Hand-over from the customer visit

The customer sells science and gift kits to museum shops. They want a snap-together solar flower for a sunny windowsill, built by children of 8 and up with nothing but what is in the box. Yearly volume is 50,000. It is a cheap product, and unit cost matters a great deal.

What it must do:
- Ten frilled red petals turn in step round their own length. Neighbours turn opposite ways, so that the blossom seems to open and close.
- One motor (1.2 V, 0.1 W) drives them all, straight from a solar panel. No battery.
- In full sun a petal takes 3 to 5 seconds a turn.
- The turning petals sweep a circle of 210 mm at most.

It stands on the rim of the owner's own drinking glass. Take theirs as the reference: 75 mm across the rim, 67 mm at the foot, 154 mm tall, floor 12 mm thick, 290 g. The wall may be 1.8 to 2.6 mm.

- The flower without the glass weighs 120 g at most, and the pair stays standing on a sill 7 degrees out of level.
- The child aims the flower by hand from 15 degrees down to 40 up, and it stays there. Its height can be changed.
- The panel is aimed separately, through at least 150 degrees round and also up and down, and stays put.
- No loose piece is longer than 100 mm, because of the gift box.
- Indoor use, toy safety to EN 71. A child will grab the petals while they turn, and neither child nor flower may come to harm.

The maker is an ordinary toy firm with its own moulding, printing and packing. Toolmakers, sheet-metal, turning, wire, spring, foam, rubber and small-electrics suppliers are within reach.

The designer's answer:

**Ten petals from one small motor**

I start with the power, because it is the one thing I can't add to. At 1.2 V and 0.1 W I can expect a small coreless motor to give about 0.04 mN m at 8,000 rpm. The petals should turn at 12 to 20 rpm, so the reduction lies near 500 to 1.

What does a petal need? Say it weighs 4.2 g (0.041 N) with its centre 55 mm from the hub's middle. It turns on a 4.6 mm journal near 13.4 mm and a 2 mm pilot near 7 mm. The overhang presses the pilot with 0.041 × 41.6 / 6.4 = 0.27 N and the journal with 0.31 N. At a friction of 0.3 that costs about 0.3 mN m. The pilot is there for this overhang.

The ten petals stand like spokes, 36 degrees apart. If one toothed ring drove all ten, they would all turn the same way, which is the wrong effect. So each petal gets a bevel gear with a pitch cone of 18 degrees, half the spacing, and rolls on both neighbours. Ten is even, so the circle closes without locking. The crown ring may then touch only every second gear. Five bevels have long teeth that start 15.8 mm from the hub's centre. The other five start at 19.3 mm, and the crown's teeth end at 18.5. The crown has 50 teeth, a multiple of five, so all five long gears meet it in the same phase. A bevel has 16 teeth, so the petals turn 50/16 times as fast as the crown.

At the crown, friction asks for 10 × 0.3 × 50/16 = 9.4 mN m. I allow as much again for unbalanced blades and dirty teeth, about 19.

Two plastic worm stages would be the compact way to slow the crown. Each passes perhaps a third of the power, so at 500 × 50/16 = 1,560 to 1 the crown gets 0.04 × 1,560 × 0.11 = 7 mN m. That is less than friction alone, and the motor sags close to a stall. Spur gears it is: 8 teeth into 36, then three stages of 10 into 44, module 0.45. That makes 4.5 × 4.4³ = 383. Past the motor's pinion, the gears sit on two parallel 2 mm steel rods and run loose, except the last. The case stays about 25 mm wide.

For the last step of 4, another such spur stage would carry the stall torque of 90 mN m on a 9.9 mm radius, 9 N on a tooth 1.4 mm wide. That is 9 / (1.4 × 0.45 × 0.3) = 48 MPa, too much for small acetal teeth. A planetary stage shares the load: 25 mN m at a sun of 4.2 mm radius is 2 N on each of three planets, and 2 / (2.8 × 0.7 × 0.3) = 3.4 MPa. It also makes a lively pistil, so I leave it open to the front. The total is 1,533 to 1. The crown turns at 5.2 rpm and the petals at 16, 3.7 seconds a turn. At half efficiency the crown gets 0.04 × 1,533 × 0.5 = 31 mN m.

**Petals that pass each other**

Neighbours are mirror images, so they would meet on the plane between them. I cut arm and blades from one cone with its apex 9 mm outside the hub's centre. That keeps them 9 × sin 18° = 2.8 mm from the plane, a little over 2 mm after the pleats. The outer edge lies 88 mm out and 26 mm off the axis, so the sweep is 2 × √(88² + 26²) = 184 mm.

A petal in one piece would wrap about 330 degrees round its axis, and no simple mould opens on that. I split it into a white arm, a large red blade and a small red one, each of which leaves a two-part mould. A collar joins the roots to the bevel. Its two holes differ (3.9 and 3 mm) and its spigot is a D, so each root has one place and the collar enters its bevel one way only. Left and right pieces can still be mixed up; the instructions must keep them apart. Notches put all ten bevels in step.

**Hanging it on a glass**

The stem can stand inside or outside the wall. Inside, its axis is 26 mm from the glass's axis and the flower's weight about 43 mm. With 100 g of flower the common centre moves out 43 × 100/390 = 11 mm. The foot is flat to 32.7 mm and the centre stands about 111 mm high, so it tips at 11 degrees; I count on 10. Outside, everything moves out some 20 mm, which leaves 8 degrees in an ordinary pose and less than 7 in the worst. The stem goes inside.

A one-piece stem would be 204 mm long and miss the box. I use four pieces of 51 mm joined by plugs. They also give height steps of 51 mm, and at the usual height the stem slides 11 mm in its clip. The rim clip springs at about 10 N/mm. On a 2.2 mm wall its lip is pushed 0.7 mm, so 7 N × 12.6 mm = 88 mN m holds against the flower's 27. On 1.8 mm only 3 N is left, 38 mN m, which still holds on a level sill when new.

The head tilts in a yoke on two quarter-turn pins. Plain friction would creep away, so each yoke arm carries a ridge that clicks over grooves in the gearbox's cheek, every 10 degrees. On a crest the arm, at an estimated 9 N/mm, is bent 0.5 mm: 4.5 N. With 45 degree flanks and friction that gives 4.5 × 1.86 × 4.8 mm × 2 = 80 mN m, against a head of 26 to 28.5. A lug stops the head at 20 degrees down, about 3 mm before the petals reach the stem.

The panel (60 × 39 mm, 0.25 W) is bought and clips into a leaf. It stands on a post on the yoke, with a swivel, an elbow and a hinge. Split pins in fluted eyes click every 20 degrees at about 40 mN m, and a slit ring holds the hinge at 18; the panel asks for 7 and 6. Stops limit the swivel to 180 degrees, which keeps the panel out of the petals with the other panel joints as set.

Two 1 mm leads are pinched in the gearbox joint, so a tug doesn't reach the motor. They hang in a loop that lets everything move, and end in blades pushed between the turns of the panel's coil springs. There is no switch: shade stops it.

**Making and building it**

The petals alone are 40 mouldings a kit, two million a year. That rules out printing and pays for moulds. ABS takes the colours and the snap fits; the fast gears are acetal, which runs dry on steel. Blades are 1 to 1.1 mm webs with thicker rims, the stem segments' sockets are formed by windows from front and rear instead of side cores, and push fits between ABS pieces have crush ribs that absorb moulding scatter. The output rod is cold-headed, the idler rod a standard pin, and the foam pad die-cut. The sticky disc under the glass is bought.

The order: gears and motor into one gearbox half, close it, push on the dish. Start the hub halves together, push in the ten bevels, press the hub shut. Then pistil, yoke and pins. The glass is stuck to the sill and the stem clipped to it, the head set on the stem, then petals, panel and leads. For repair it comes apart in reverse; the pinion and the output gear stay on their shafts.

**Against the brief**

- Ten counter-turning petals, one 1.2 V, 0.1 W motor, no battery: met.
- 3 to 5 seconds a turn: 3.7 by calculation; to be tested with the real motor and window light.
- Sweep: met, 184 mm.
- Mass: not shown yet. I estimate 104 to 109 g with the sticky disc, which at worst is less than a tenth under the 120 g; the pieces have to be summed, then weighed.
- Slope of 7 degrees: met by estimate at the usual height, 10 in the usual pose and 8.7 in the worst. Clipped two segments higher, the common centre would rise 102 × 100/390 = 26 mm, which would leave only about 7 in the worst pose, with nothing in hand. So the stem's foot piece has four cross bars with gaps of 10 mm, and the clip, 13 mm high, can't take it. One segment higher leaves 8.7 × 111/124 = 7.8, to be tested. A lighter glass tips sooner.
- Glass walls of 1.8 to 2.6 mm: all fit, but the grip on those up to about 2.2 mm is missed. Creep that halves the 38 mN m leaves 19, less than the flower's 27. One segment higher on a 7 degree sill, with its centre about 170 mm above the rim, the flower even asks for 27 + 0.98 × 170 × sin 7° = 47. The 2.2 mm wall, with 88 / 2 = 44 left, misses that too. So the lip must be drawn 0.6 mm further in: 9 N × 12.6 mm / 2 = 57 mN m is then left. On a 2.6 mm wall the lip is then pushed 1.7 mm, and 17 N × 13.1 mm = 223 mN m bends the spring. By my estimate its outer arch takes two thirds of that, 150 / (14 × 1.5² / 6) = 29 MPa or 1.3% strain. ABS yields near 40 MPa, but it would have to bear this for years. The jaw's shape when it is sprung that far, and the push with which a child clips it on, have to be worked out; grip and cracking are then to be tested over time.
- Aim of the flower: range met, 20 down to 45 up. Holding is to be tested over time: creep may halve the click, and with the worst scatter it could fall to about 29 mN m, barely above the head. So the yoke's arms need more stiffness or preload, to be worked out first.
- Height: met, by slide and segments.
- Panel aim: range met, 180 degrees round, with elbow and hinge for up and down. Holding is to be tested.
- Longest loose piece: met, the leaf holder at 84 mm.
- Grabbed petals: the motor stalls. One petal then pushes with 90 × 16/50 / 25 = 1.2 N, which is harmless to the child's fingers. But 3.83 N × 21.7 / 297 = 0.28 N forward on the bloom tips a loose glass, which can break and cut. So a removable disc, 65 mm wide and sticky on both faces, holds its foot to the sill. It must hold for longer than the stem, which can break at about 3.5 N on the bloom. Should the stem prove twice as strong, and be clipped one segment higher, the disc's far edge has to bear (7 × 348 - 83) / (0.625 × π × 32.7³) = 0.034 MPa. That is to be tested on painted, wooden and stone sills, and until it holds there I count the child's safety as missed. For the flower the target is missed if the grab is rough, as below. The yoke must pull off the stem, and a petal with its collar off the bevel, before anything breaks; those plugs have to be worked out anew. EN 71 and building by children are to be tested. That the box holds all they need isn't shown: the kit tool's 1.6 mm blade must be thinned to enter the pivot pins' 1.4 mm slots, and the push for each fit worked out.
- Sunny sill: not shown. Sunlight embrittles plain ABS and warmth speeds its creep, so a light-stabilised grade has to be chosen and the springs worked out for a warm sill.
- Cost: not costed. Moulds, mouldings and bought parts have to be priced before release, and the customer must be asked for a target.

The slender looks leave some weak spots, which stay open. About 3.5 N on the bloom with the stem held, a hard push on a petal's tip or a fall from the table can break a stem joint, a petal's root or the swivel post. The post must pull off the yoke first, and the fall has to be worked out with the new plugs. And with the head tilted up 20 degrees or more, a raised panel can still be put into the petals; that stalls the motor, so the elbow and the hinge need stops.

You should know that the model below doesn't have these changes yet, among them the deeper lip and the plugs that pull off. We can't release it for sale without them, or before the sticky disc and the rim clip have passed their tests: a toppled glass can cut a child, and a slack clip drops the flower.

design.py (build123d, millimetres) builds the pieces and their assembly, and ends with product, the parts list, where each made piece names the folder of its shop programs. Its other words: bodies: what moves as one, the first standing still; joins: how the copies of a body hold; joints: a tree, each at 0 in the pose drawn; holds_by: the pair that keeps a setting, or hand, or load; flexible: thin and springy; stops: copies that meet at the end of a range; couples: gears, screws, belts and cables; cables: drawn only; order: each copy with the way it comes from, and how far; show: about six seconds of the product at work; planet: wheels on a carrier; yearly: how many are made in a year; spec: the ratings, loads, sizes and flows of such a product; turn: leaves its place by turning; aside: pushed off its place meanwhile; drives: what moves each axis; tolerances: datums, sizes and fits that matter, by piece. Part 1 of 3:

FILE: design.py
"""Solar flower: a snap-together toy kit whose ten petals turn in step from one solar-fed motor."""
from functools import cache
from math import acos, asin, atan, atan2, cos, degrees, pi, radians, sin, sqrt, tan

from build123d import *


DRAFT = 1.0                 # degrees, on walls over 3 high
SEAT_DRAFT = 0.6            # degrees, on faces that seat or grip
SHUT_OFF = 3                # degrees, where the mould's halves meet through a window
GRIP = 0.05                 # interference of push fits, plastic in plastic
CRUSH = 0.2                 # the same over their crush ribs, which take up the moulding's scatter
STEEL_GRIP = 0.02           # interference on the output rod; its fine knurl stands 0.05 over that, 2% mean strain in the acetal hub
PLAY = 0.2                  # running clearance of moulded pieces
ROD_PLAY = 0.12             # that of a steel rod, closer for the sake of the fine teeth
SLIP = 0.06                 # clearance of the seats in which the motor and the idler rod lie still
LEAD = 0.3                  # lead-in chamfer

VASE_Y, VASE_H, VASE_R, VASE_FOOT_R, VASE_WALL = -26.3, 154, 37.4, 33.5, 2.2
VASE_FLOOR, VASE_EDGE = 12, 0.8
SILL_DISC_T = 1
VASE_RIM = SILL_DISC_T + VASE_H         # above the sill
CLIP_Z, CLIP_H = VASE_RIM - 21, 13
CLIP_RINGS = (4.2, 5.4, 6.5)            # inner jaw outside, spring ring inside and outside
CLIP_MOUTH, CLIP_BACK, CLIP_BITE, CLIP_SPINE = 4.7, 8.9, 0.15, 7
TONGUE_Y, TONGUE_T, TONGUE_W, TONGUE_L = 6.1, 2.6, 5, 9
REST_Z = (-5, 1)                                            # the stem leans on this rest, high above the jaws
BARREL_Y, BARREL_R, BARREL_W, BARREL_WALL = 12.6, 7, 14, 1.5
INNER_JAW_Y, JAW_Y, JAW_DROP, JAW_BITE = 7, 12.4, 12.6, 0.7
BARREL_SLOTS = ((-60, 60), (78, 160))                       # the tie between them sets the spring's rate
PAD_W, PAD_H, PAD_T, PAD_DROP = 10, 5, 2, 7.8
LEAF_Y, LEAF_PEG = 25, 3.6

# Stem
SEGMENTS, SEGMENT_L, STEM_TOP = 4, 51, 221
STEM_R, NODE_R, NODE_L = 3.2, 4, 10
PLUG_D, PLUG_L = 4.4, 8.5
WINDOWS = (0, 1.5, 5.2, PLUG_L + PLAY)  # rear, front and rear windows that together form a socket
CELL_W, CELL_L, CELL_RIB, CELL_ROWS = 1.2, 9.7, 1.2, 3
TWIG_D, TWIG_L, TWIG_Z, TWIG_RISE = 3.2, 11, 2.6, 28
FOOT_BARS = (5, 18, 31, 44)             # their gaps are lower than the clip, which so can't take the foot
TOOL_ROLL, TOOL_SOCKET = -32, (-3, 1)   # the socket's mouth and floor, along the twig
TOOL_OUTLINE = [(25, 3.2), (19.2, 7.2), (8.6, 10.5), (3.3, 9.4), (0.2, 5.5), (-0.8, 0), (0.8, -4.8), (3.9, -7.8), (9.2, -9.4), (15.3, -6.6),
                (23.8, -0.4)]
TOOL_CELLS = [[(3.2, 4.6), (7.2, 4.6), (8, 8.8), (4.2, 8)], [(8.6, 4.6), (11.2, 3.6), (13.6, 7.4), (9.4, 8.7)],
              [(15.8, 2.6), (17.4, 3), (18, 5.9), (16.6, 6.5)],
              [(12.8, 1.6), (13.4, -1.6), (16.4, -4), (18.2, -2.6), (16.6, 0.8)], [(10.8, -5.4), (10.2, -7.6), (15, -5.2), (12.8, -2.9)],
              [(3.2, -6), (4.6, -7), (8.8, -8), (9.2, -6.4)]]
TOOL_NUT, TOOL_EYE, TOOL_HOLE = (7.8, -1), (21, 2.2), (14.4, 4.2)
LEAF_OUTLINE = [((-3.2, 7), (7.6, 14.8), (18.4, 18.8)), ((18.4, 18.8), (15.2, 7.6), (9.6, -3.8)), ((9.6, -3.8), (3, -4.1), (-3.6, -3)),
                [(-3.6, -3), (-3.2, 7)]]
LEAF_HOLES = [(1.9, 8.1, 2.2, 1.1, -25), (1.5, 5.1, 3, 1.4, -10), (6, 9.7, 4.6, 3.4, 60), (10.6, 13.1, 4.4, 2.1, 30),
              (13.3, 10.7, 4, 2.2, 55), (10.3, 5.3, 4.6, 3.6, 25), (5.2, 0.2, 3.4, 2, 110), (8.7, 0.8, 3, 1.8, 120)]
LEAF_FIELD = [((-2, 6.4), (8.2, 13.8), (16.8, 17)), ((16.8, 17), (14.1, 8), (8.9, -2.6)), [(8.9, -2.6), (1.6, -1.6), (-2, 1.2)]]
LEAF_WEB = 1

# Yoke and head pivot
PIVOT_Z = 276
YOKE_X, YOKE_R, YOKE_WALL, YOKE_EDGE = 15.3, 24.6, 2.4, 0.7
EYE_R, RIM_LEAN, EDGE_LEAN = 6, 12.5, 12
YOKE_HOLE, YOKE_HOLE_D = (-13.4, -8.4), 6.4
COLUMN_CELLS = ((-30.3, -25.4), (-45, -40.2))
CHEEK_X, CHEEK_R, CHEEK_IN = 12.7, 5.4, 8.7
PIN_D, PIN_NECK, BAR_L, BAR_W, BAR_T = 3, 3.8, 5, 2, 1.5
CLICK_STEP, CLICKS, CLICK_IN = 10, range(-5, 3), 4.2        # grooves on the front of each cheek, which set the tilt
CLICK_DEPTH, CLICK_FLANK, CLICK_PRELOAD = 0.35, 45, 0.15
RIDGE_X = CHEEK_X - CLICK_DEPTH - CLICK_PRELOAD             # the ridge's crest, where it meets the grooves
RIDGE_NOSE = 0.4                                            # a ramp that spreads the arm as the yoke slides on
CHEEK_FLOOR, PIN_X = RIDGE_X - PLAY, YOKE_X + CLICK_DEPTH + CLICK_PRELOAD + PLAY / 2
TILT = (-20, 45)
LUG, LUG_X = (EYE_R, EYE_R + 2.6, -9, -5.5), 14.6           # stops the head before the petals reach the stem

# Gearbox, along the flower axis from the pivot
MODULE, PINION_Z, SMALL_Z, FIRST_Z, WHEEL_Z = 0.45, 8, 10, 36, 44
SHIFT, THIN = 0.4, 0.06                 # profile shift of the pinions, and how much each tooth is thinned
ROD_GAP = MODULE * (WHEEL_Z + SMALL_Z) / 2 - 0.05    # the gears' play opens each mesh again under load
MOTOR_GAP = MODULE * (FIRST_Z + PINION_Z) / 2 - 0.05
AXIS_UP = ROD_GAP + MOTOR_GAP
FIRST_Y, GEAR_STEP, WHEEL_T, PINION_T, GEAR_HUB, HUB_R = 5.2, 2.7, 1.4, 3, 0.7, 1.8
GATE_LAND_R, GATE_SINK = 2.9, 0.4       # the gates' scars lie on a land, below the hub's thrust face
ROD_D, ROD_L, ROD_Y = 2, 18, 0.5
OUTPUT_L, OUTPUT_Y, ROD_POINT = 50.2, 2.8, 0.35
ROD_COLLAR_D, ROD_COLLAR_T, SQUARE_W, SQUARE_L = 3, 0.8, 1.4, 5
MOTOR_D, CAN_L, CAP_L, MOTOR_Y, SHAFT_D, SHAFT_L = 6, 11.5, 2.4, 3.4, 0.8, 4
CRADLE_Y, RAILS = (-4.6, -3.3), (2.9, 4.1)
PINION_FLATS = 0.75                     # the pinion's bore is a hexagon that the shaft presses round, 2% mean strain
FLOOR_T = 0.9                           # of the blind bores that stop the pinion and the sun on their shafts
CASE_REAR, CASE_FRONT, CASE_TOP_R, CASE_LOW_R, CASE_WALL = 2.9, 20, 12.3, 11.8, 1.3
TAIL = [(11.4, 4), (10.6, -3), (8.8, -9.5), (6.1, -15.5), (2.6, -20.4)]
CASE_PEGS, CASE_PEG_D = [(17, AXIS_UP + 10), (11, -9.5), (-13.4, 4.1)], 1.6
NOSE_W, NOSE_L = 8, 6
WIRE_D, WIRE_GRIP = 1, 0.85             # a lead, and the slots that pinch it

# Hub and pistil, along the flower axis from the petal plane
HUB_Y, PETALS = 40, 10
DISH_NECK, DISH_R, DISH_FRONT = 12, 20, -8.2
HUB_R_OUT, HUB_T, HUB_PEG_R, KEY_W = 15, 3.6, 13.1, 7
JOURNAL_D, JOURNAL_Z, NECK_D = 4.6, 11.8, 3.8
FLANGE_D, FLANGE_Z = 4.8, (8, 9.1)
PILOT_D, PILOT_Z, POCKET_R, HUB_PEG_D, CAP_PEG_D = 2, 6, 7.6, 1.8, 4.6
CAP_PEG_L = 2.4
BEVEL_Z, CROWN_Z, BEVEL_CONE = 16, 50, 180 / PETALS
BEVEL_OUT, LONG_IN, SHORT_IN, BEVEL_BACK, BEVEL_TOP, BAND_R = 22.2, 15.8, 19.3, 23.3, 25.3, 5.95
CROWN_R, CROWN_TOP, SEAT_Z, SEAT_R = 20.8, 9.6, 11.4, 18.4
CROWN_TEETH = (15.2, 18.5)              # the teeth end inside the short bevels
CROWN_RELIEF = (0.25, 0.7)              # of its back, between the teeth and over the short bevels, which turn against it
PLANET_MODULE, PLANETS = 0.7, 3
SUN_Z, PLANET_Z, RING_Z = 12, 12, 36    # tooth counts
ORBIT = PLANET_MODULE * (SUN_Z + PLANET_Z) / 2
CUP_R, CUP_JOURNAL, CUP_UNDER, CUP_FLOOR, PLANET_T = 15, 12, 7.4, 8.6, 2.8
CUP_WINDOWS, CUP_WINDOW_D = 6, 3.4
ARCH_T = 1.8
PLANET_PIN, ARCH_PEG = 2.6, 2.8
ARM_SPREAD, SEPAL_SPREAD = 24, 16
CARRIER_SIDE = [(21, 0), (15.4, 0), (10.6, 6.4), (4, 6.4)]
SEPAL_SIDE = [(13, 0), (20.4, 0), (34, 5)]

# Petal rotor. Arm and blades are cut from one cone round the rotor's axis; outlines are (angle, height) on it.
CONE_APEX, SPREAD = 9, tan(radians(BEVEL_CONE))
COLLAR_TOP, ROOT_T = 28.3, 1.8
ARM_PEG_D, ARM_PEG_X, SMALL_PEG_D, SMALL_PEG_X = 3.9, 2.1, 3, 2.4          # unequal, so that each root has one place
ROOT_PEG_L, ROOT_KEY_T = 5.4, 1.2
SPIGOT_R, SPIGOT_FLAT, SPIGOT_L = 4.95, 3.2, 3.8                           # a D, which goes in one way only
RIM_T, WEB_T = 2, 1.1
SEAM_Y = 5
SEAM_BLOCK = [(7.3, 50.8), (15, 48.4), (19, 59.8), (10.2, 59.4)]
TAB_AT, TAB_LEAN, TAB_W, TAB_T, TAB_L = (10.9, 55.5), 19, 5, 1.8, 3
BLADE_EDGE = [[(10, 61.4), (17, 63.5), (23, 66.7), (31, 70), (41, 71.3), (50, 71.2), (58, 75.3), (64, 80), (72, 81.6), (80, 80.5), (88, 82.4),
               (94, 85.5), (100, 86.6), (107, 85.9), (112, 86.6), (116, 88.2)],
              [(118.2, 88.3), (127, 86), (140, 83.4), (151, 81.4), (156, 79.2), (151, 76.4), (139, 72.7), (125, 69.2), (105, 63.7), (87, 57.9),
               (70, 52.8), (52, 47.4), (34, 43), (15, 40.6)]]
BLADE_FIELD = [(56, 53.5), (47, 60), (47, 66.5), (60, 72), (72, 76.4), (88, 78.4), (102, 81.4), (118, 82.4), (134, 81.2), (142, 78.4), (132, 74.6),
               (113, 70.4), (94, 64.6), (74, 58)]
PLEAT_PITCH, PLEAT_DEPTH, PLEAT_SPAN = 19, 0.02, (38, 132)
CURL, CURL_FROM = 0.14, 90              # the tip curls in by this share of the radius
ARM_EDGE = [[(-66, 27), (-64, 31), (-57, 37.4), (-39, 45.5), (-20, 54), (-3, 60), (16, 63.7), (28, 65)],
            [(52, 45), (34, 43), (19, 40.6), (11, 37), (20, 32.6), (46, 29.8), (62, 27)]]
ARM_FIELD = [(-26, 32), (-37, 38), (-24, 45.5), (-9, 53), (2, 56.6), (5, 52), (4, 45), (-5, 39), (-5, 34)]
SMALL_PULL = 200
SMALL_EDGE = [[(158, 27), (163, 30), (172, 35), (182, 43), (190, 50), (199, 55.5), (215, 59.2), (235, 59.8), (252, 56.6), (262, 52), (257, 47.4),
               (240, 44.8), (220, 41.3), (210, 36.6), (214, 32.2), (236, 30.2), (262, 29.6)],
              [(262, 29.6), (262, 27)]]
SMALL_FIELD = [(189, 37), (192, 44), (199, 51), (212, 56.2), (232, 57.6), (247, 55), (251, 50.6), (236, 47.4), (215, 44), (202, 40)]
SMALL_T = 1.6
ROOT_KEY = [(0, -1.45), (2.2, -0.6), (2.2, 0.6), (0, 1.45)]

# Panel arm. The holder's frame has the hinge along y, the leaf's tip toward +x and the sunny side up.
POST_AT, POST_TURN, POST_D, POST_H, POST_SKIRT = (-7.3, -20), -60, 6, 19.5, 2.8
SKIRT_TURN = 24
POST_PEG, POST_PEG_L = 3.8, 6.5
SWIVEL, ELBOW, HINGE = 218, 0, 3
SWIVEL_RANGE = (-35, 145)               # keeps the panel out of the turning petals
FINGER, STOP_R, STOP_T = (3.4, 1.1), 4.9, 1.5                              # the swivel's stop: reach and half width, flange
LINK_PIN, LINK_R, LINK_T, EYE_T, CROSS_L, CROSS_SIDE, EYE_L, BIG_EYE_R = 4.6, 3.6, 3.6, 4.8, 8, 4, 8.4, 5.3
PIN_SLOT, PIN_ROOT, PIN_PLAY, BEAD, EYE_EDGE = 1.7, 0.9, 0.1, 0.26, 0.35
FLUTES, FLUTE_DEPTH, NUB = 18, 0.14, 0.18                                   # the detent of swivel and elbow
STUB_D, RING_T, RING_SLIT, RING_PADS, RING_BITE = 6, 1.6, 1.2, (-40, 40, 180), 0.13    # the hinge's friction ring
KNUCKLE_R, KNUCKLES = 4.1, ((2, 6), (11.2, 15.4))
SPRING_D, SPRING_Y, SPRING_WIRE, SPRING_TURNS = 5.2, 9, 0.6, (8, 6)        # turns on each side of the plug
BLADE_W, BLADE_T, PLUG_Z = 2, 0.4, (-0.2, -4, -7)                          # a lead's plug: tip, shoulder, end
SPRING_L = SPRING_WIRE * sum(SPRING_TURNS) + BLADE_T
SPRING_ROOM = SPRING_L + 1.2            # the coil opens along its seat
PLUG_Y = SPRING_WIRE * (SPRING_TURNS[0] - SPRING_TURNS[1]) / 2
PANEL_X, PANEL_L, PANEL_W, PANEL_T, PANEL_TOP = 7.3, 60, 39, 2.5, 0.3
TRAY_FLOOR, TRAY_UNDER, TRAY_RIM = PANEL_TOP - PANEL_T, -3.6, -0.6
BLOCK_UNDER, BLOCK_PEG_D, BLOCK_PEGS = -1.2, 2.4, ((5.6, 4), (5.6, 13.3))
HOOK_W, HOOK_T, HOOK_BARB, HOOK_X, TIP_HOOK_Y, CATCH = 3, 1.2, 0.4, (20.6, 51), 9, PANEL_TOP + 0.15
WING = [((52.4, 21.4), (43, 23.7), (37, 28)), ((37, 28), (27.6, 25.8), (19, 21.8))]
WING_BEND, WING_RISE = (22.4, 28), 2
TIP = [(70, -10.7), (76, -7), (79.6, 0), (76, 7), (70, 10.7)]
HOOK_SLOT = 1.5
TWIST_W, TWIST_L, TWIST_TIE = 3.2, 4.5, 11                                  # the wings' torsion bars
HEEL_W, HEEL_L, FLOOR_SLOT = 3.4, 2.4, 1.2                                 # the heels that prop a wing on the panel
WIRE_SLOTS = [(22.4, 10), (14.4, 10), (18.4, 10), (18.4, -2)]

CUT, KEEP = Mode.SUBTRACT, Mode.INTERSECT
SIDE = Plane.YZ                                         # sketches in y and z, raised along x
FRONT = Plane.XZ                                        # sketches in x and z, raised along -y


# ---------------------------------------------------------------- sketches and small features

def polar(r, angle):
    return r * cos(radians(angle)), r * sin(radians(angle))


def shape(*runs, corner=0):
    """A face in XY: a list is a polyline, a tuple of three points an arc, a longer tuple a spline; lines close the gaps."""
    points, edges = [p for run in runs for p in run], []
    if sum(a[0] * b[1] - a[1] * b[0] for a, b in zip(points, points[1:] + points[:1])) < 0:
        runs = tuple(run[::-1] for run in runs[::-1])
    for run, following in zip(runs, runs[1:] + runs[:1]):
        if isinstance(run, list):
            edges += [Edge.make_line(a, b) for a, b in zip(run, run[1:])]
        else:
            edges.append(Edge.make_three_point_arc(*run) if len(run) == 3 else Edge.make_spline([Vector(p) for p in run]))
        if (Vector(run[-1]) - Vector(following[0])).length > 1e-6:
            edges.append(Edge.make_line(run[-1], following[0]))
    face = Face(Wire(edges))
    return face.fillet_2d(corner, face.vertices()) if corner else face


def disc(r, at=(0, 0)):
    return Pos(*at) * Face(Wire.make_circle(r))


def oblong(x0, x1, y0, y1, corner=0):
    return shape([(x0, y0), (x1, y0), (x1, y1), (x0, y1)], corner=corner)


def square(w, corner=0.6):
    return oblong(-w / 2, w / 2, -w / 2, w / 2, corner)


def stadium(length, width):
    a, r = (length - width) / 2, width / 2
    return shape(((a, -r), (a + r, 0), (a, r)), ((-a, r), (-a - r, 0), (-a, -r)))


def hexagon(flats):
    return shape([polar(flats / sqrt(3), 60 * k) for k in range(6)])


def narrowed(face, height, taper):
    return Face(face.outer_wire().offset_2d(-abs(height) * tan(radians(taper)), Kind.INTERSECTION))


def lift(face, z0, z1, taper=0, on=Plane.XY, mode=Mode.ADD):
    """Extrudes a sketch from z0 to z1 above a plane; taper narrows it on the way."""
    if taper:
        loft([on.offset(z0) * face, on.offset(z1) * narrowed(face, z1 - z0, taper)], ruled=True, mode=mode)
    else:
        extrude(on.offset(z0) * face, z1 - z0, dir=on.z_dir, mode=mode)


def waisted(face, half, taper=DRAFT, on=Plane.XY, mode=Mode.ADD):
    """Extrudes both ways from a parting plane, with draft."""
    for way in (1, -1):
        lift(face, 0, way * half, taper, on, mode)


def led_in(face, z0, z1, on=Plane.XY, taper=0):
    """A plug from z0 to z1, with a lead-in at its end."""
    edge = z1 - LEAD * (1 if z1 > z0 else -1)
    lift(face, z0, edge, taper, on)
    lift(narrowed(face, edge - z0, taper) if taper else face, edge, z1, 40, on)


def spin(*runs, at=Location(), mode=Mode.ADD):
    """Revolves a profile of (radius, height) about the z axis of a place."""
    revolve(at * (FRONT * shape(*runs)), Axis(at), mode=mode)


def peg(d, length, at, root=0.3, draft=0):
    """A pin with a lead-in, along the z axis of a place."""
    tip = d / 2 - length * tan(radians(draft))
    spin([(0, -root), (d / 2, -root), (tip, length - LEAD), (tip - LEAD, length), (0, length)], at=at)


def ribs(at, length, walls, draft=0):
    """Crush ribs along the z axis of a place, which run out toward their far end.
    Each wall is (x, y, angle): a point of the face that the rib presses, and the way into that face."""
    crest = shape([(CRUSH / 2, 0), (CRUSH / 2 - 0.4, 0.4), (CRUSH / 2 - 0.4, -0.4)]).outer_wire()
    rib = Solid.make_loft([crest, Pos(0, 0, length - 0.5) * crest, Pos(-0.25, 0, length - 0.15) * crest], True)
    add([at * Pos(x, y) * Rot(0, 0, angle) * Rot(0, -draft, 0) * rib for x, y, angle in walls])


def round_walls(d, count=4, turn=0):
    return [(*polar(d / 2, turn + 360 * k / count), turn + 360 * k / count) for k in range(count)]


def flat_walls(w, h, along_w=(), along_h=()):
    """Places on the sides of a hole w by h."""
    return [(x, side * h / 2, side * 90) for x in along_w for side in (1, -1)] + [(side * w / 2, y, 90 - side * 90) for y in along_h
            for side in (1, -1)]


def ribbed_peg(d, length, at, turn=0, draft=0, root=0.3):
    """A peg that is pushed into a hole of d."""
    peg(d + GRIP, length, at, root, draft)
    ribs(at, length, round_walls(d, turn=turn), draft)


def hole(d, depth, at, mouth=0, draft=0):
    """A hole from a place, down its z axis."""
    rim = [(d / 2, -mouth), (d / 2 + mouth, 0), (d / 2 + mouth, 0.01)] if mouth else [(d / 2, 0.01)]
    spin([(0, -depth), (d / 2 - depth * tan(radians(draft)), -depth), *rim, (0, 0.01)], at=at, mode=CUT)


def toward(point, way):
    return Plane(point, z_dir=way).location


def flank(teeth, module, shift, thin, pressure=20, over=1.0, under=1.25):
    """Radius and half angle (degrees) of an involute tooth at its root, base circle, middle and tip."""
    pitch = module * teeth / 2
    base, root, tip = pitch * cos(radians(pressure)), pitch - (under - shift) * module, pitch + (over + shift) * module
    roll = lambda r: tan(acos(base / r)) - acos(base / r)
    half = lambda r: degrees((module * (pi / 2 + 2 * shift * tan(radians(pressure))) - thin) / 2 / pitch + roll(pitch) - roll(r))
    start = max(root, base)
    points = [(r, half(r)) for r in (start, (start + tip) / 2, tip)]
    return points if root > base - 0.05 else [(root, half(base) * 1.03), *points]


def toothed(side, teeth, phase):
    """A gear's outline from one flank, with a tooth at the phase angle."""
    runs = []
    for k in range(teeth):
        for way, points in ((-1, side), (1, side[::-1])):
            run = [polar(r, phase + 360 * k / teeth + way * a) for r, a in points]
            runs += [tuple(run)] if len(run) == 3 else [run[:2], tuple(run[1:])] if way < 0 else [tuple(run[:3]), run[2:]]
    return shape(*runs)


def pinion(teeth):
    return toothed(flank(teeth, MODULE, SHIFT, THIN, over=0.8), teeth, 90)


def wheel(teeth):
    return toothed(flank(teeth, MODULE, -SHIFT, THIN), teeth, 90 + 180 / teeth)


def bevel_flank(teeth, cone, pressure):
    """Cone angle and half angle of a bevel tooth, from its back-cone spur gear at unit cone distance."""
    module, stretch = 2 * sin(radians(cone)) / teeth, 1 / cos(radians(cone))
    side = flank(teeth * stretch, module * 20, 0, 0.13, pressure, 0.95)
    return [(cone + degrees(atan(r / 20 - tan(radians(cone)))), a * stretch) for r, a in side]


# ---------------------------------------------------------------- glass, clip and stem

def make_vase():
    with BuildPart() as vase:
        inner, shoulder = VASE_R - VASE_WALL, VASE_H - 20
        spin([(0, 0), (VASE_FOOT_R - VASE_EDGE, 0), (VASE_FOOT_R, VASE_EDGE), (VASE_R, shoulder), (VASE_R, VASE_H - VASE_WALL / 2)],
             ((VASE_R, VASE_H - VASE_WALL / 2), (VASE_R - VASE_WALL / 2, VASE_H), (inner, VASE_H - VASE_WALL / 2)),
             [(inner, shoulder), (VASE_FOOT_R - VASE_WALL + 0.2, VASE_FLOOR), (0, VASE_FLOOR)])
    return vase.part


def make_sill_disc():
    """Sticky on both faces, it keeps the glass on the sill when a petal is grabbed."""
    with BuildPart() as sheet:
        lift(disc(VASE_FOOT_R - VASE_EDGE), 0, -SILL_DISC_T)
    return sheet.part


def tongue(extra=0):
    w, t = (TONGUE_W + extra) / 2, (TONGUE_T + extra) / 2
    return oblong(-w, w, TONGUE_Y - t, TONGUE_Y + t, 0.4)


def make_rim_clip():
    """The inner arch rests on the glass's rim, at z = 0; both arches spring the jaws, drawn free, onto a wall 1.8 to 2.6 thick.
    At 10 N/mm they press with 7 N, 12.6 below the rim: 88 N mm against the flower's 27."""
    centre, shoulder = (BARREL_Y, 0.5), CLIP_Z + CLIP_H - VASE_RIM
    arc = lambda r, *angles: tuple(tuple(Vector(centre) + Vector(polar(r, a)))[:2] for a in angles)
    half, knee = BARREL_W / 2, VASE_Y + VASE_R - JAW_BITE
    jaw = [(JAW_Y, -5.4), (JAW_Y, 2.2 - JAW_DROP), (knee, 0.3 - JAW_DROP), (knee, -0.3 - JAW_DROP), (JAW_Y + 0.4, -2.6 - JAW_DROP)]
    with BuildPart() as clip:
        waisted(disc(BARREL_R, centre), half, SEAT_DRAFT, SIDE)
        waisted(oblong(INNER_JAW_Y, JAW_Y - 1, shoulder, -1.5), half, SEAT_DRAFT, SIDE)
        waisted(oblong(CLIP_BACK + 0.2, JAW_Y, -JAW_DROP, 0), half + 0.5, -SEAT_DRAFT, SIDE, CUT)
        lift(disc(VASE_R, (0, VASE_Y)) - disc(VASE_R - VASE_WALL, (0, VASE_Y)), 0, -JAW_DROP, mode=CUT)     # the inner jaw fits the glass
        waisted(shape(jaw, [(y + BARREL_WALL + 0.1, z) for y, z in jaw[::-1]]), half, SEAT_DRAFT, SIDE)
        waisted(shape([(JAW_Y + 1, -8.6), (JAW_Y + 3.4, -5.4), (JAW_Y + 1, -5.4)]), half, SEAT_DRAFT, SIDE)
        for a, b in BARREL_SLOTS:
            slot = shape(arc(BARREL_R - BARREL_WALL, a, (a + b) / 2, b), arc(BARREL_R - 2 * BARREL_WALL, b, (a + b) / 2, a))
            waisted(slot, half + 0.5, -SEAT_DRAFT, SIDE, CUT)
        waisted(disc(BARREL_R - 3 * BARREL_WALL, centre), half + 0.5, -SEAT_DRAFT, SIDE, CUT)
        led_in(tongue(GRIP), -1.5, shoulder - TONGUE_L)
        low, high = REST_Z
        waisted(shape([(BARREL_Y - BARREL_R + 0.8, high + 1), (STEM_R, high), (STEM_R, low + 1.5), (TONGUE_Y - 1, low), (TONGUE_Y + 1, low)]),
                1.2, 0, SIDE)
        ribs(toward((0, TONGUE_Y, shoulder), (0, 0, -1)), TONGUE_L, flat_walls(TONGUE_W, TONGUE_T, [0], [0]))
        ribbed_peg(LEAF_PEG, LEAF_Y + 1.5 - BARREL_Y - BARREL_R, toward((0, BARREL_Y + BARREL_R, 0.5), (0, 1, 0)), root=0.8)
        waisted(shape([(BARREL_Y + 4.6, 5.2), (BARREL_Y + 6.4, 1), (LEAF_Y - 2.6, 1), (LEAF_Y - 2.6, 2.3)]), 0.55, 0, SIDE)
    return clip.part


def make_foam_pad():
    with BuildPart() as pad:
        lift(oblong(-PAD_W / 2, PAD_W / 2, -PAD_H / 2, PAD_H / 2, 1), 0, PAD_T)
    return pad.part


def make_stem_clip():
    """Two jaws, drawn free, hang from the tips of an oval spring, and their lips reach behind the stem's rails.
    They keep the stem with 7 N or more, 16 below the rest. The spine leans on the glass and takes the rim clip's tongue."""
    jaw, inside, outside = CLIP_RINGS
    half, mouth, back, spine = CLIP_H / 2, CLIP_MOUTH / 2, CLIP_BACK - outside, CLIP_SPINE / 2
    with BuildPart() as clip:
        waisted(Pos(0, back / 2) * Rot(0, 0, 90) * stadium(2 * outside + back, 2 * outside), half, SEAT_DRAFT)
        for side in (1, -1):
            hand = lambda *points: tuple((side * x, y) for x, y in points)
            waisted(shape(list(hand((mouth, -3), (mouth, -6.4), (mouth + 1, -8.6), (mouth + 2.1, -8.2), (mouth + 1.4, -6), (mouth + 1.4, -3)))),
                    half, SEAT_DRAFT)
            slot = shape(hand(polar(inside, -28), polar(inside, -14), (inside, 0)), hand((inside, 0.6), (inside - 0.2, 3), (spine + 0.95, 5.3)),
                         hand((spine + 0.95, 5.3), (spine + 0.4, 5.55), (spine, 5)), list(hand((spine, 3.4), (1.6, 1.6), (1.6, 0.4))),
                         hand(polar(jaw, 25), (jaw, 0), polar(jaw, -28)), hand(polar(jaw, -28), polar((jaw + inside) / 2, -35), polar(inside, -28)))
            waisted(slot, half + 0.5, -SEAT_DRAFT, mode=CUT)
        waisted(disc(STEM_R - CLIP_BITE, (0, CLIP_BITE - 0.1)), half + 0.5, -SEAT_DRAFT, mode=CUT)
        waisted(oblong(-mouth - 0.02, mouth + 0.02, -7, 0), half + 0.5, -SEAT_DRAFT, mode=CUT)
        waisted(tongue(), half + 0.5, -SEAT_DRAFT, mode=CUT)
    return clip.part


def stem_windows(lower):
    """The windows of the upper (and lower) socket as (side, solid); side -1 is the rear. Where two meet, their walls lean."""
    r, lean, out = PLUG_D / 2, 5 * tan(radians(SHUT_OFF)), []
    for z0, z1, side, lean0, lean1 in zip(WINDOWS, WINDOWS[1:], (-1, 1, -1), (0, -lean, lean), (-lean, lean, 0)):
        with BuildPart() as window:
            lift(shape(((r, 0), (0, -side * r), (-r, 0)), [(-r - 0.15, side * 5), (r + 0.15, side * 5)]), z0 - 1, z1 + 1)
            lift(shape([(-5, z0 - lean0), (5, z0 + lean0), (5, z1 + lean1), (-5, z1 - lean1)]), -3, 3, on=SIDE, mode=KEEP)
        out += [(side, solid) for solid in (window.part.mirror(Plane.XY.offset(SEGMENT_L / 2)), window.part)[:1 + lower]]
    return out


def stem_shaft(foot):
    """A segment that swells to a node at each end and is cored from the rear."""
    top, first = SEGMENT_L, (SEGMENT_L - (CELL_ROWS - 1) * (CELL_L + CELL_RIB)) / 2
    node = [(STEM_R + (NODE_R - STEM_R) * f * f, NODE_L - (NODE_L - LEAD) * f) for f in (0, 0.3, 0.7, 1)]
    tip = [((0, 0), (2.9, 1), (NODE_R, 3.4)), ((NODE_R, 3.4), (STEM_R + 0.2, 6.7), (STEM_R, NODE_L))]
    with BuildPart() as stem:
        spin(*(tip if foot else ([(0, 0), (NODE_R - LEAD, 0)], tuple(node[::-1]))), tuple((r, top - z) for r, z in node),
             [(NODE_R - LEAD, top), (0, top)])
        if not foot:
            for side in (1, -1):
                spin([(0, 2), (2.1, 2), (2.1, 6), ((TWIG_D + GRIP) / 2, 6.6), ((TWIG_D + GRIP) / 2, TWIG_L - 0.5), (TWIG_D / 2 - 0.5, TWIG_L),
                      (0, TWIG_L)],
                     at=toward((0, 0, TWIG_Z), (side * cos(radians(TWIG_RISE)), 0, sin(radians(TWIG_RISE)))))
        for z in FOOT_BARS if foot else ():
            waisted(oblong(-TWIG_L, TWIG_L, z - 1.5, z + 1.5, 1), 1.2, 0, FRONT)
        add([window for _, window in stem_windows(not foot)], mode=CUT)
        cells = [(first + k * (CELL_L + CELL_RIB), CELL_L) for k in range(CELL_ROWS)] + [(5.6, 6.6)] * foot
        for z, length in cells:
            for x in (CELL_RIB / 2, -CELL_RIB / 2 - CELL_W):
                lift(oblong(x, x + CELL_W, z - length / 2, z + length / 2), -0.8, 5, -SEAT_DRAFT, FRONT, CUT)
            for side in (1, -1):        # blunts the rail beside each cell
                rail = side * (CELL_RIB / 2 + CELL_W)
                lift(shape([(rail, -1.9), (rail + side * 2, -3.2), (rail, -4.5)]), z - length / 2, z + length / 2, mode=CUT)
    return stem.part


def make_stem_segment():
    return stem_shaft(False)


def make_stem_foot():
    return stem_shaft(True)


def make_stem_connector():
    r = (PLUG_D + GRIP) / 2
    with BuildPart() as plug:
        spin([(0, -PLUG_L), (r - 0.5, -PLUG_L), (r, 0.9 - PLUG_L), (r, PLUG_L - 0.9), (r - 0.5, PLUG_L), (0, PLUG_L)])
        for end in (1, -1):
            ribs(toward((0, 0, 0), (0, 0, end)), PLUG_L - 0.7, round_walls(PLUG_D, turn=45))
            waisted(oblong(-0.5, 0.5, end * (PLUG_L - 2.4), end * (PLUG_L + 1)), 2.5, -DRAFT, FRONT, CUT)
    return plug.part


def make_leaf_tool():
    """The kit's tool, stored on a twig: x runs along the twig from its tip."""
    with BuildPart() as leaf:
        waisted(shape(tuple(TOOL_OUTLINE)), 1.3, 0)
        for cell in TOOL_CELLS:
            lift(shape(cell, corner=0.3), 0.2, 1.5, mode=CUT)
        lift(Pos(*TOOL_NUT) * hexagon(8.4), 0, 3.2, 3)
        lift(disc(3.3, TOOL_EYE), 0, -5.5, DRAFT)
        waisted(oblong(23, 28.4, 2.2, 4.8, 0.5), 0.8, 0)
        for at, d in ((TOOL_NUT, 4.8), (TOOL_EYE, 4.4), (TOOL_HOLE, 1.6)):
            waisted(disc(d / 2, at), 6, -DRAFT, mode=CUT)
        mouth, floor = TOOL_SOCKET
        spin([(0, mouth), (2.4, mouth), (2.7, mouth + LEAD), (2.7, floor + 1.2), (0, floor + 1.2)], at=toward((0, 0, 0), (1, 0, 0)))
        hole(TWIG_D, floor - mouth, toward((mouth, 0, 0), (-1, 0, 0)), LEAD)
        ribs(toward((floor, 0, 0), (-1, 0, 0)), floor - mouth, [(x, y, a + 180) for x, y, a in round_walls(TWIG_D + GRIP)])
        lift(oblong(mouth - 1, floor + 1.3, -3, 3), 1.3, 3, mode=CUT)
        lift(oblong(mouth - 1, floor, -1.2, 1.2), 0, 3, mode=CUT)
    return leaf.part


def make_small_leaf():
    with BuildPart() as leaf:
        lift(shape(*LEAF_OUTLINE, corner=1.4), 1, -LEAF_WEB)
        lift(shape(*LEAF_FIELD, corner=0.5), 0, 1.5, mode=CUT)
        for x, y, length, width, angle in LEAF_HOLES:
            lift(Pos(x, y) * Rot(0, 0, angle) * Face(Wire.make_ellipse(length / 2, width / 2)), 1, -2, mode=CUT)
        lift(disc(3.3), 0, 2.5, DRAFT)
        hole(LEAF_PEG, 5, Pos(0, 0, 2.5), PLAY)
    return leaf.part


# ---------------------------------------------------------------- yoke and gearbox

ALONG_X, ALONG_Y = Plane((0, 0, 0), (0, 1, 1), (1, 0, 0)).location, Plane((0, 0, 0), (-1, 0, 0), (0, 1, 0)).location
RIM = Rot(RIM_LEAN, 0, 0) * Pos(0, 0, EYE_R)
COLUMN_FOOT = STEM_TOP - PIVOT_Z


def bowl_section(wall):
    """Half of the yoke's section through the pivot, as (radius, x), less a wall: flat at the cheeks and round at the bottom."""
    a, b = YOKE_X - wall, YOKE_R - wall
    side = [(b * f, a * sqrt(1 - f ** 3)) for f in (0.16, 0.33, 0.5, 0.66, 0.8, 0.9, 0.975)]
    return tuple([(r, -x) for r, x in side] + [(b, 0)] + side[::-1])


def bowl(wall):
    """The yoke turned all round the pivot, less a wall."""
    section = bowl_section(wall)
    with BuildPart() as ring:
        spin([(0, section[0][1])], section, [(0, section[-1][1])], at=ALONG_X)
    return ring.part


def rim_bevel():
    """What breaks the outer edge of the yoke's rim; it runs out on the eyes."""
    def outline(wall, down):
        a, b, h = YOKE_X - wall, YOKE_R - wall, EYE_R - down
        reach = sqrt(b * b - h * h)
        side = [(a * sqrt(1 - (sqrt(y * y + h * h) / b) ** 3), y) for y in (reach * f for f in (0.3, 0, -0.25, -0.5, -0.7, -0.85, -0.96))]
        return RIM * Pos(0, 0, -down) * shape(tuple(side + [(0, -reach)] + [(-x, y) for x, y in side[::-1]]))
    with BuildPart() as bevel:
        lift(oblong(-20, 20, -28, 5), -2 * YOKE_EDGE, PLAY, on=Plane(RIM))
        loft([outline(-YOKE_EDGE, 2 * YOKE_EDGE), outline(YOKE_EDGE + PLAY, -PLAY)], ruled=True, mode=CUT)
    return bevel.part


def keyway():
    return oblong(-BAR_W / 2 - 0.1, BAR_W / 2 + 0.1, -BAR_L / 2 - PLAY, BAR_L / 2 + PLAY)


def vee(depth, flank):
    """Section of a detent's ridge or groove, with its crest at the origin, opening toward +y."""
    half = depth * tan(radians(flank))
    return shape([(-0.04, 0), (0.04, 0), (half + 0.04, depth), (-half - 0.04, depth)])


def column_pocket():
    with BuildPart() as pocket:
        lift(shape([(-2.4, -31.6), (2.4, -31.6), (2.4, -37), (0, -39), (-2.4, -37)]), 5, -2, DRAFT, FRONT)
    return pocket.part


def column_cells():
    """They core the column from the front."""
    with BuildPart() as cells:
        for low, high in COLUMN_CELLS:
            for side in (1, -1):
                lift(oblong(side * CELL_RIB / 2, side * 2.8, low, high), -5, 1.2, DRAFT, FRONT)
    return cells.solids()


def peg_relief():
    """Levels the rim ahead of the post's peg, so that the mould opens past it."""
    x, y, z = (RIM * Pos(*POST_AT)).position
    with BuildPart() as relief:
        lift(oblong(x - POST_PEG / 2 - 0.35, x + POST_PEG / 2 + 0.35, z, z + 4), -y, -y - 6, -SHUT_OFF, FRONT)
    return relief.part


def arm_holes(side):
    """The keyhole and the funnel through one arm of the yoke."""
    r, out = YOKE_HOLE_D / 2, YOKE_X + 3
    with BuildPart() as holes:
        lift(disc((PIN_NECK + PLAY) / 2), side * 11.8, side * out, on=SIDE)
        lift(keyway(), side * 11.8, side * out, -SEAT_DRAFT, SIDE)
        spin([(0, 6), (r - 0.1, 6), (r, 11.4), (r + 2.8, out), (0, out)], at=Pos(0, *YOKE_HOLE) * Rot(0, side * 90, 0))
    return holes.solids()


@cache
def make_yoke():
    """Its arms, drawn free, are the spring of the tilt's detent: a ridge inside each one presses into a groove of the gearbox's cheek
    and clicks over to the next."""
    rim = lambda y: (y, EYE_R / cos(radians(RIM_LEAN)) + y * tan(radians(RIM_LEAN)))
    front = polar(EYE_R, -EDGE_LEAN)
    side_view = shape((front, polar(EYE_R, 45), polar(EYE_R, 90 + RIM_LEAN)),
                      [rim(-27), (-27, -27), (front[0] - (27 + front[1]) * tan(radians(EDGE_LEAN)), -27)])
    inside = bowl_section(YOKE_WALL)
    mouth = shape(tuple((x, -r) for r, x in inside), [(inside[-1][1], 8), (inside[0][1], 8)])
    with BuildPart() as room:
        add(bowl(YOKE_WALL))
        lift(oblong(-30, 30, 0, 30), -30, 30, mode=CUT)
        loft([FRONT * mouth, FRONT.offset(-8) * mouth.scale(1.012, about=(0, 0, 0))], ruled=True)
    with BuildPart() as yoke:
        add(bowl(0))
        lift(side_view, -20, 20, on=SIDE, mode=KEEP)
        add(rim_bevel(), mode=CUT)
        spin([(0, COLUMN_FOOT), (NODE_R - 0.2, COLUMN_FOOT), (4.2, COLUMN_FOOT + 7), (4.7, -27), (4.7, 1.8 - YOKE_R), (0, 1.8 - YOKE_R)])
        lift(shape([(-2.5, -25), (-4.4, -50), (-8, -50), (-8, -23.5)]), -6, 6, on=SIDE, mode=CUT)      # flat at the column's back
        add(room.part, mode=CUT)
        for side in (1, -1):
            crest = Pos(side * RIDGE_X, CHEEK_R) * Rot(0, 0, -side * SEAT_DRAFT) * Rot(0, side * 90, 0)
            front_end, ridge = Plane(crest * FRONT.location), vee(1, CLICK_FLANK)
            lift(ridge, 12 + CHEEK_R, 0, on=front_end)
            loft([front_end * ridge, front_end.offset(-RIDGE_NOSE) * Pos(0, RIDGE_NOSE) * ridge], ruled=True)
            add(arm_holes(side), mode=CUT)
        lift(oblong(-3, 3, -4, 8), 17, 27, -SHUT_OFF, FRONT, CUT)                # the notch behind the motor's tail
        lift(oblong(-1.7, 1.7, -15.6, -9.6), 14, 24, -DRAFT, FRONT, CUT)         # the way for the leads
        add([column_pocket(), *column_cells(), peg_relief()], mode=CUT)
        hole(PLUG_D, PLUG_L + PLAY, toward((0, 0, COLUMN_FOOT), (0, 0, -1)), LEAD)
        post = RIM * Pos(*POST_AT)
        ribbed_peg(POST_PEG, POST_PEG_L, post, turn=45)
        spin([(0, 0), ((POST_PEG + GRIP) / 2, 0), ((POST_PEG + GRIP) / 2, -1.5), (0.6, -5), (0, -5)], at=post)
    return yoke.part


def make_pivot_pin():
    """Goes through both keyholes; a quarter turn locks its bar and wedges its ribs in the gearbox. Its neck stops on the cheek
    and leaves the yoke's arm room to click. z = 0 is the face under its head."""
    grip, neck = PIN_X - CHEEK_IN + PLAY / 2, PIN_X - CHEEK_FLOOR
    with BuildPart() as pin:
        lift(disc((PIN_D + GRIP) / 2), 0.5, -grip)
        lift(disc(PIN_NECK / 2), 0.5, -neck)
        ribs(Pos(0, 0, -grip), grip - neck, round_walls(PIN_D, 2))
        lift(stadium(7.4, 4.2), 0, 2)
        lift(oblong(-0.7, 0.7, -3, 3), 1, 3, mode=CUT)
        led_in(stadium(BAR_L, BAR_W), -grip, -grip - BAR_T)
    return pin.part


def case(wall):
    """The gear case and the motor's tail on the side x > 0, less a wall."""
    top, low = CASE_TOP_R - wall, CASE_LOW_R - wall
    lean = degrees(asin((top - low) / AXIS_UP))
    up = lambda a: (top * cos(radians(a)), AXIS_UP + top * sin(radians(a)))
    with BuildPart() as body:
        lift(shape(((0, -low), polar(low, -45), polar(low, -lean)), (up(-lean), up(45), (0, AXIS_UP + top))), -CASE_REAR - wall, wall - CASE_FRONT,
             on=FRONT)
        slope = 14 * tan(radians(SEAT_DRAFT))
        lift(shape([(0, CASE_REAR + wall), (14, CASE_REAR + wall + slope), (14, CASE_FRONT - wall - slope), (0, CASE_FRONT - wall)]), -15, 40,
             mode=KEEP)
        tail = tuple((r - wall * 1.05, y + wall * (y == TAIL[-1][1])) for r, y in TAIL)
        tail = ((tail[0][0], tail[0][1] + wall), *tail[1:])
        spin([(0, tail[0][1]), tail[0]], tail, [(0, tail[-1][1])], at=ALONG_Y)
        lift(oblong(-40, 40, -40, 40), 0, -15, on=SIDE, mode=CUT)
    return body.part


def wire_exit():
    """Pinches both leads as the case is closed, and so keeps a pull off the motor."""
    with BuildPart() as slot:
        lift(Pos(-15.2, -5.6) * Rot(0, 0, 70) * oblong(-3, 3, -WIRE_GRIP / 2, WIRE_GRIP / 2), 0, WIRE_D + 0.2, on=SIDE)
    return slot.part


@cache
def gearbox_half():
    """What both halves share, on the side x > 0."""
    # The rods and the motor lie in the joint face, on ribs. Two rails carry the can up to its pinion's end
    idler, second = MOTOR_GAP, FIRST_Y + GEAR_STEP - GEAR_HUB
    front = FIRST_Y + 2 * GEAR_STEP + WHEEL_T + PINION_T + PLAY
    cap = MOTOR_Y - CAN_L - CAP_L - PLAY
    with BuildPart() as room:
        add(case(CASE_WALL))
        for rib in (oblong(CASE_REAR, CASE_REAR + 1.4, -15, 15), oblong(cap - 1.2, cap + 1.4, -15, 15), oblong(front, front + 1.3, -15, idler + 3.2),
                    oblong(CASE_REAR, second - 1, AXIS_UP - 0.6, AXIS_UP + 0.6), oblong(second - PLAY - 1, second - PLAY, AXIS_UP - 2, AXIS_UP + 2),
                    oblong(*CRADLE_Y, -RAILS[1] + 0.1, RAILS[1] - 0.1),
                    *(oblong(CRADLE_Y[0] + 0.1, CASE_REAR + 0.5, side * RAILS[0], side * RAILS[1]) for side in (1, -1)),
                    *(disc(CASE_PEG_D / 2 + 1, at) for at in CASE_PEGS)):
            lift(rib, 0, CASE_TOP_R, -SEAT_DRAFT, SIDE, CUT)
        lift(oblong(-3.4, CASE_REAR + 0.5, -3.6, 3.6), CHEEK_IN, CASE_TOP_R, on=SIDE, mode=CUT)
        lift(oblong(ROD_Y - 1.2, CASE_REAR + 0.5, idler - 2.1, idler + 3), 0, CASE_TOP_R, -SEAT_DRAFT, SIDE, CUT)
    with BuildPart() as half:
        add(case(0))
        spin([(0, ROD_Y - 1.2), (2.2, ROD_Y - 1.2), (2.2, 4), (0, 4)], at=Pos(0, 0, idler) * ALONG_Y)
        spin([(0, OUTPUT_Y - 1.5), (2.3, OUTPUT_Y - 1.5), (2.3, 4), (0, 4)], at=Pos(0, 0, AXIS_UP) * ALONG_Y)
        lift(disc(CHEEK_R), CHEEK_FLOOR, CHEEK_IN - 0.3, -DRAFT, SIDE)
        span = [CLICK_STEP * k for k in (CLICKS[0] - 0.9, -1, CLICKS[-1] + 0.9)]
        lift(shape(tuple(polar(CHEEK_R, a) for a in span), tuple(polar(CLICK_IN, a) for a in span[::-1])), CHEEK_FLOOR, CHEEK_X, on=SIDE)
        groove = Solid.extrude(FRONT.offset(1 - CLICK_IN) * vee(0.6, CLICK_FLANK), (0, CHEEK_R - CLICK_IN + 1.2, 0))
        add([Pos(CHEEK_X - CLICK_DEPTH) * Rot(CLICK_STEP * k, 0, 0) * Rot(0, 90, 0) * groove for k in CLICKS], mode=CUT)
        lift(Rot(0, 0, -TILT[0] - EDGE_LEAN) * oblong(*LUG, 0.5), YOKE_X - YOKE_WALL, LUG_X, on=SIDE)
        lift(Rot(0, 0, -TILT[0] - EDGE_LEAN) * oblong(*LUG, 0.5), YOKE_X - YOKE_WALL, 7, -DRAFT, SIDE)
        lift(oblong(-40, 40, -40, 40), 0, -15, on=SIDE, mode=CUT)
        add(room.part, mode=CUT)
        seat, neck, lip = (MOTOR_D + SLIP) / 2, 2.2, MOTOR_Y + 0.6
        spin([(0, cap - 1.5), (neck, cap - 1.5), (neck, cap), (seat, cap), (seat, MOTOR_Y), (neck, MOTOR_Y), (neck, lip), (seat - 0.2, lip),
              (seat, 5), (0, 5)], at=ALONG_Y, mode=CUT)
        ribs(Pos(0, cap, 0) * ALONG_Y, 1.4, [(-MOTOR_D / 2, 0, 0)])
        ribs(SIDE.offset(1.4).location * Rot(180, 0, 0), 1.4, [(cap + PLAY, z, 0) for z in (-2.6, 2.6)])       # hold the motor forward
        hole(ROD_D + SLIP, ROD_L + 0.3, Pos(0, ROD_Y + ROD_L + 0.15, idler) * ALONG_Y)
        hole(ROD_D + ROD_PLAY, 25, Pos(0, OUTPUT_Y - 0.3 + 25, AXIS_UP) * ALONG_Y)
        lift(disc(PIN_D / 2), 7, YOKE_X, on=SIDE, mode=CUT)
        lift(keyway(), CHEEK_IN - 0.1, YOKE_X, -SEAT_DRAFT, SIDE, CUT)
        add(wire_exit(), mode=CUT)
    return half.part


def nose_section(extra=0):
    """A square whose top and bottom fall away from the gearbox's joint face."""
    w = (NOSE_W + extra) / 2
    edge = w - w * tan(radians(DRAFT))
    return shape([(w, edge), (0, w), (-w, edge), (-w, -edge), (0, -w), (w, -edge)])


def make_gearbox_right():
    with BuildPart() as half:
        add(gearbox_half())
        for y, z in CASE_PEGS:
            ribbed_peg(CASE_PEG_D, 2, toward((0, y, z), (-1, 0, 0)))
    return half.part


def make_gearbox_left():
    """This half carries the whole square nose that the dish is pushed on."""
    with BuildPart() as nose:
        lift(Pos(0, AXIS_UP) * nose_section(GRIP), 0.5 - CASE_FRONT, -CASE_FRONT - NOSE_L, SEAT_DRAFT, FRONT)
        ribs(Pos(0, CASE_FRONT - 0.5, AXIS_UP) * ALONG_Y, NOSE_L + 0.5, flat_walls(NOSE_W, NOSE_W, [0], [-2.8, 2.8]), SEAT_DRAFT)
        lift(oblong(0, NOSE_W, CASE_FRONT - 1, CASE_FRONT + 0.1), 0, 2 * AXIS_UP, mode=CUT)
        lift(oblong(CASE_FRONT - 1, CASE_FRONT + NOSE_L + 1, AXIS_UP - 1.5, AXIS_UP + 1.5), -1.6, NOSE_W, -DRAFT, SIDE, CUT)   # lets the output rod in
    with BuildPart() as half:
        add(gearbox_half().mirror(Plane.YZ))
        add(nose.part)
        for y, z in CASE_PEGS:
            hole(CASE_PEG_D, 2.3, toward((0, y, z), (1, 0, 0)), PLAY)
    return half.part


def make_motor():
    # A coreless motor of 6 x 13.9 with a 0.8 mm shaft
    with BuildPart() as motor:
        spin([(0, -CAN_L), (MOTOR_D / 2, -CAN_L), (MOTOR_D / 2, -0.3), (MOTOR_D / 2 - 0.3, 0), (0, 0)])
        hole(SHAFT_D + 0.04, CAN_L - 1, Location())
    return motor.part


def make_motor_cap():
    with BuildPart() as cap:
        lift(disc(MOTOR_D / 2), -CAN_L, -CAN_L - CAP_L)
    return cap.part


def make_motor_shaft():
    with BuildPart() as shaft:
        lift(disc(SHAFT_D / 2), 1.05 - CAN_L, SHAFT_L)
    return shaft.part


PINION_BORE = MOTOR_Y + SHAFT_L - FIRST_Y + GEAR_HUB

def make_motor_pinion():
    """Pushed on until the shaft meets its floor, it stands clear of the can and the cradle."""
    with BuildPart() as gear:
        lift(pinion(PINION_Z), 0, PINION_BORE + FLOOR_T)
        lift(hexagon(PINION_FLATS), 0, PINION_BORE, mode=CUT)
        spin([(0, 0), (SHAFT_D / 2 + PLAY, 0), (SHAFT_D / 2 - 0.1, LEAD), (0, LEAD)], mode=CUT)
    return gear.part


def compound_gear(teeth):
    """A wheel with a ten-tooth pinion ahead of it; it runs loose on its rod."""
    with BuildPart() as gear:
        lift(wheel(teeth), 0, WHEEL_T)
        lift(pinion(SMALL_Z), WHEEL_T, WHEEL_T + PINION_T)
        lift(disc(HUB_R), 0, -GEAR_HUB)
        lift(disc(GATE_LAND_R), 0, GATE_SINK - GEAR_HUB)
        hole(ROD_D + ROD_PLAY, 6, Pos(0, 0, WHEEL_T + PINION_T))
    return gear.part


def make_first_gear():
    return compound_gear(FIRST_Z)


def make_middle_gear():
    return compound_gear(WHEEL_Z)


ROD_COLLAR_Y = CASE_FRONT - CASE_WALL - PLAY - ROD_COLLAR_T
OUTPUT_HUB = ROD_COLLAR_Y - FIRST_Y - 3 * GEAR_STEP


def make_output_gear():
    with BuildPart() as gear:
        lift(wheel(WHEEL_Z), 0, WHEEL_T)
        lift(disc(GATE_LAND_R), 0, OUTPUT_HUB, DRAFT)
        lift(disc(HUB_R), 0, -GEAR_HUB)
        hole(ROD_D - STEEL_GRIP, 7, Pos(0, 0, OUTPUT_HUB), PLAY)
    return gear.part


def rod_profile(length):
    r = ROD_D / 2
    return [(0, 0), (r - 0.2, 0), (r, ROD_POINT), (r, length - ROD_POINT), (r - 0.2, length), (0, length)]


def output_profile():
    low, r = ROD_COLLAR_Y - OUTPUT_Y, ROD_COLLAR_D / 2
    high, plain = low + ROD_COLLAR_T, rod_profile(OUTPUT_L)
    return [*plain[:3], (ROD_D / 2, low), (r - 0.1, low), (r, low + 0.1), (r, high - 0.1), (r - 0.1, high), (ROD_D / 2, high), plain[3],
            (SQUARE_W / 2 - 0.1, OUTPUT_L), plain[5]]


def make_output_rod():
    """The output gear is pressed up to the collar, which also takes the end thrust; the square drives the sun."""
    # The straight knurl under the output gear is drawn plain
    with BuildPart() as rod:
        spin(output_profile())
        lift(disc(ROD_D) - square(SQUARE_W, 0), OUTPUT_L - SQUARE_L, OUTPUT_L, mode=CUT)
    return rod.part


def make_idler_rod():
    with BuildPart() as rod:
        spin(rod_profile(ROD_L))
    return rod.part


# ---------------------------------------------------------------- hub and pistil (z along the flower axis, from the petal plane)

def hub_key(z, way):
    """The ribbed square that goes into a hub half."""
    led_in(square(KEY_W + GRIP), z, z + way * (HUB_T - PLAY))
    ribs(toward((0, 0, z), (0, 0, way)), HUB_T - PLAY - LEAD, flat_walls(KEY_W, KEY_W, [-2, 2], [-2, 2]))


def make_dish():
    rear, wall = CASE_FRONT - HUB_Y, 1.3
    with BuildPart() as dish:
        spin([(0, rear), (DISH_NECK, rear)], ((DISH_NECK, rear), (14.6, rear + 6), (DISH_R - 0.5, DISH_FRONT - 1.7)),
             ((DISH_R - 0.5, DISH_FRONT - 1.7), (DISH_R, DISH_FRONT - 0.9), (DISH_R - 0.3, DISH_FRONT)),
             ((DISH_R - 1.9, DISH_FRONT), (13.5, rear + 6.7), (DISH_NECK - wall + 0.3, rear + wall)), [(0, rear + wall)])
        lift(square(NOSE_W + 3, 1.5), rear + wall, -HUB_T, SEAT_DRAFT)
        hub_key(-HUB_T, 1)
        lift(nose_section(), rear - 0.5, -HUB_T - wall, SEAT_DRAFT, mode=CUT)
        lift(disc(1.8), -6, 0, -DRAFT, mode=CUT)
        for x in (-4.4, 4.4):
            hole(3, 0.4, toward((x, -8.6, rear), (0, 0, -1)))
    return dish.part


def make_hub_half():
    # Two of these, face to face, shut the ten journals in. Each bevel goes in with its notch on an arrow
    with BuildPart() as hub:
        lift(disc(HUB_R_OUT), 0, HUB_T, DRAFT)
        spin([(POCKET_R, 0), (FLANGE_Z[1] + 0.45, 0), (FLANGE_Z[1] + 0.45, FLANGE_D / 2 + PLAY), (POCKET_R, FLANGE_D / 2 + PLAY)], mode=CUT)
        lift(square(KEY_W), 0, HUB_T, mode=CUT)
        for k in range(PETALS):
            angle = 360 * k / PETALS
            mouth = toward((*polar(HUB_R_OUT + 0.5, angle), 0), (*polar(1, angle), 0))
            hole(JOURNAL_D + PLAY, HUB_R_OUT + 0.5 - JOURNAL_Z + 2 * LEAD, mouth)
            hole(NECK_D + PLAY, 7, mouth)
            lift(Rot(0, 0, angle) * shape([(12.4, -0.9), (14.4, 0), (12.4, 0.9)]), HUB_T - PLAY, HUB_T, mode=CUT)
            hole(PILOT_D + PLAY, 2.6, toward((*polar(PILOT_Z + 2, angle), 0), (*polar(1, angle), 0)))
            between = toward((*polar(HUB_PEG_R, angle + BEVEL_CONE), 0), (0, 0, -1))
            ribbed_peg(HUB_PEG_D, 2.2, between) if k % 2 else hole(HUB_PEG_D, 2.5, between, PLAY)
    return hub.part


def make_ring_cup():
    top = CUP_FLOOR + PLANET_T + PLAY
    with BuildPart() as cup:
        spin([(0, HUB_T), (5.6, HUB_T), (5.7, CUP_UNDER), (CUP_JOURNAL - 1.4, CUP_UNDER), (CUP_JOURNAL - 1.3, HUB_T), (CUP_JOURNAL - 0.5, HUB_T),
              (CUP_JOURNAL, HUB_T + 0.5),
              (CUP_JOURNAL, CUP_UNDER - 0.4), (CUP_JOURNAL + 0.1, CUP_UNDER), (CUP_R - 0.1, CUP_UNDER), (CUP_R, top), (0, top)])
        hub_key(HUB_T, -1)
        lift(toothed(flank(RING_Z, PLANET_MODULE, 0, -0.12, over=1.2, under=0.7), RING_Z, 90 + 180 / RING_Z), CUP_FLOOR, top, mode=CUT)
        lift(disc(1.8), 0, top, -DRAFT, mode=CUT)
        for k in range(CUP_WINDOWS):
            lift(disc(CUP_WINDOW_D / 2, polar(ORBIT - 0.2, 360 * k / CUP_WINDOWS)), CUP_UNDER - 0.1, CUP_FLOOR, mode=CUT)
    return cup.part


def crown_seats(angles, spread):
    return [polar(SEAT_R, angle + side * spread) for angle in angles for side in (1, -1)]


CARRIER_ANGLES = [90 + 360 * k / PLANETS for k in range(PLANETS)]
SEPAL_ANGLES = [a + 180 for a in CARRIER_ANGLES]
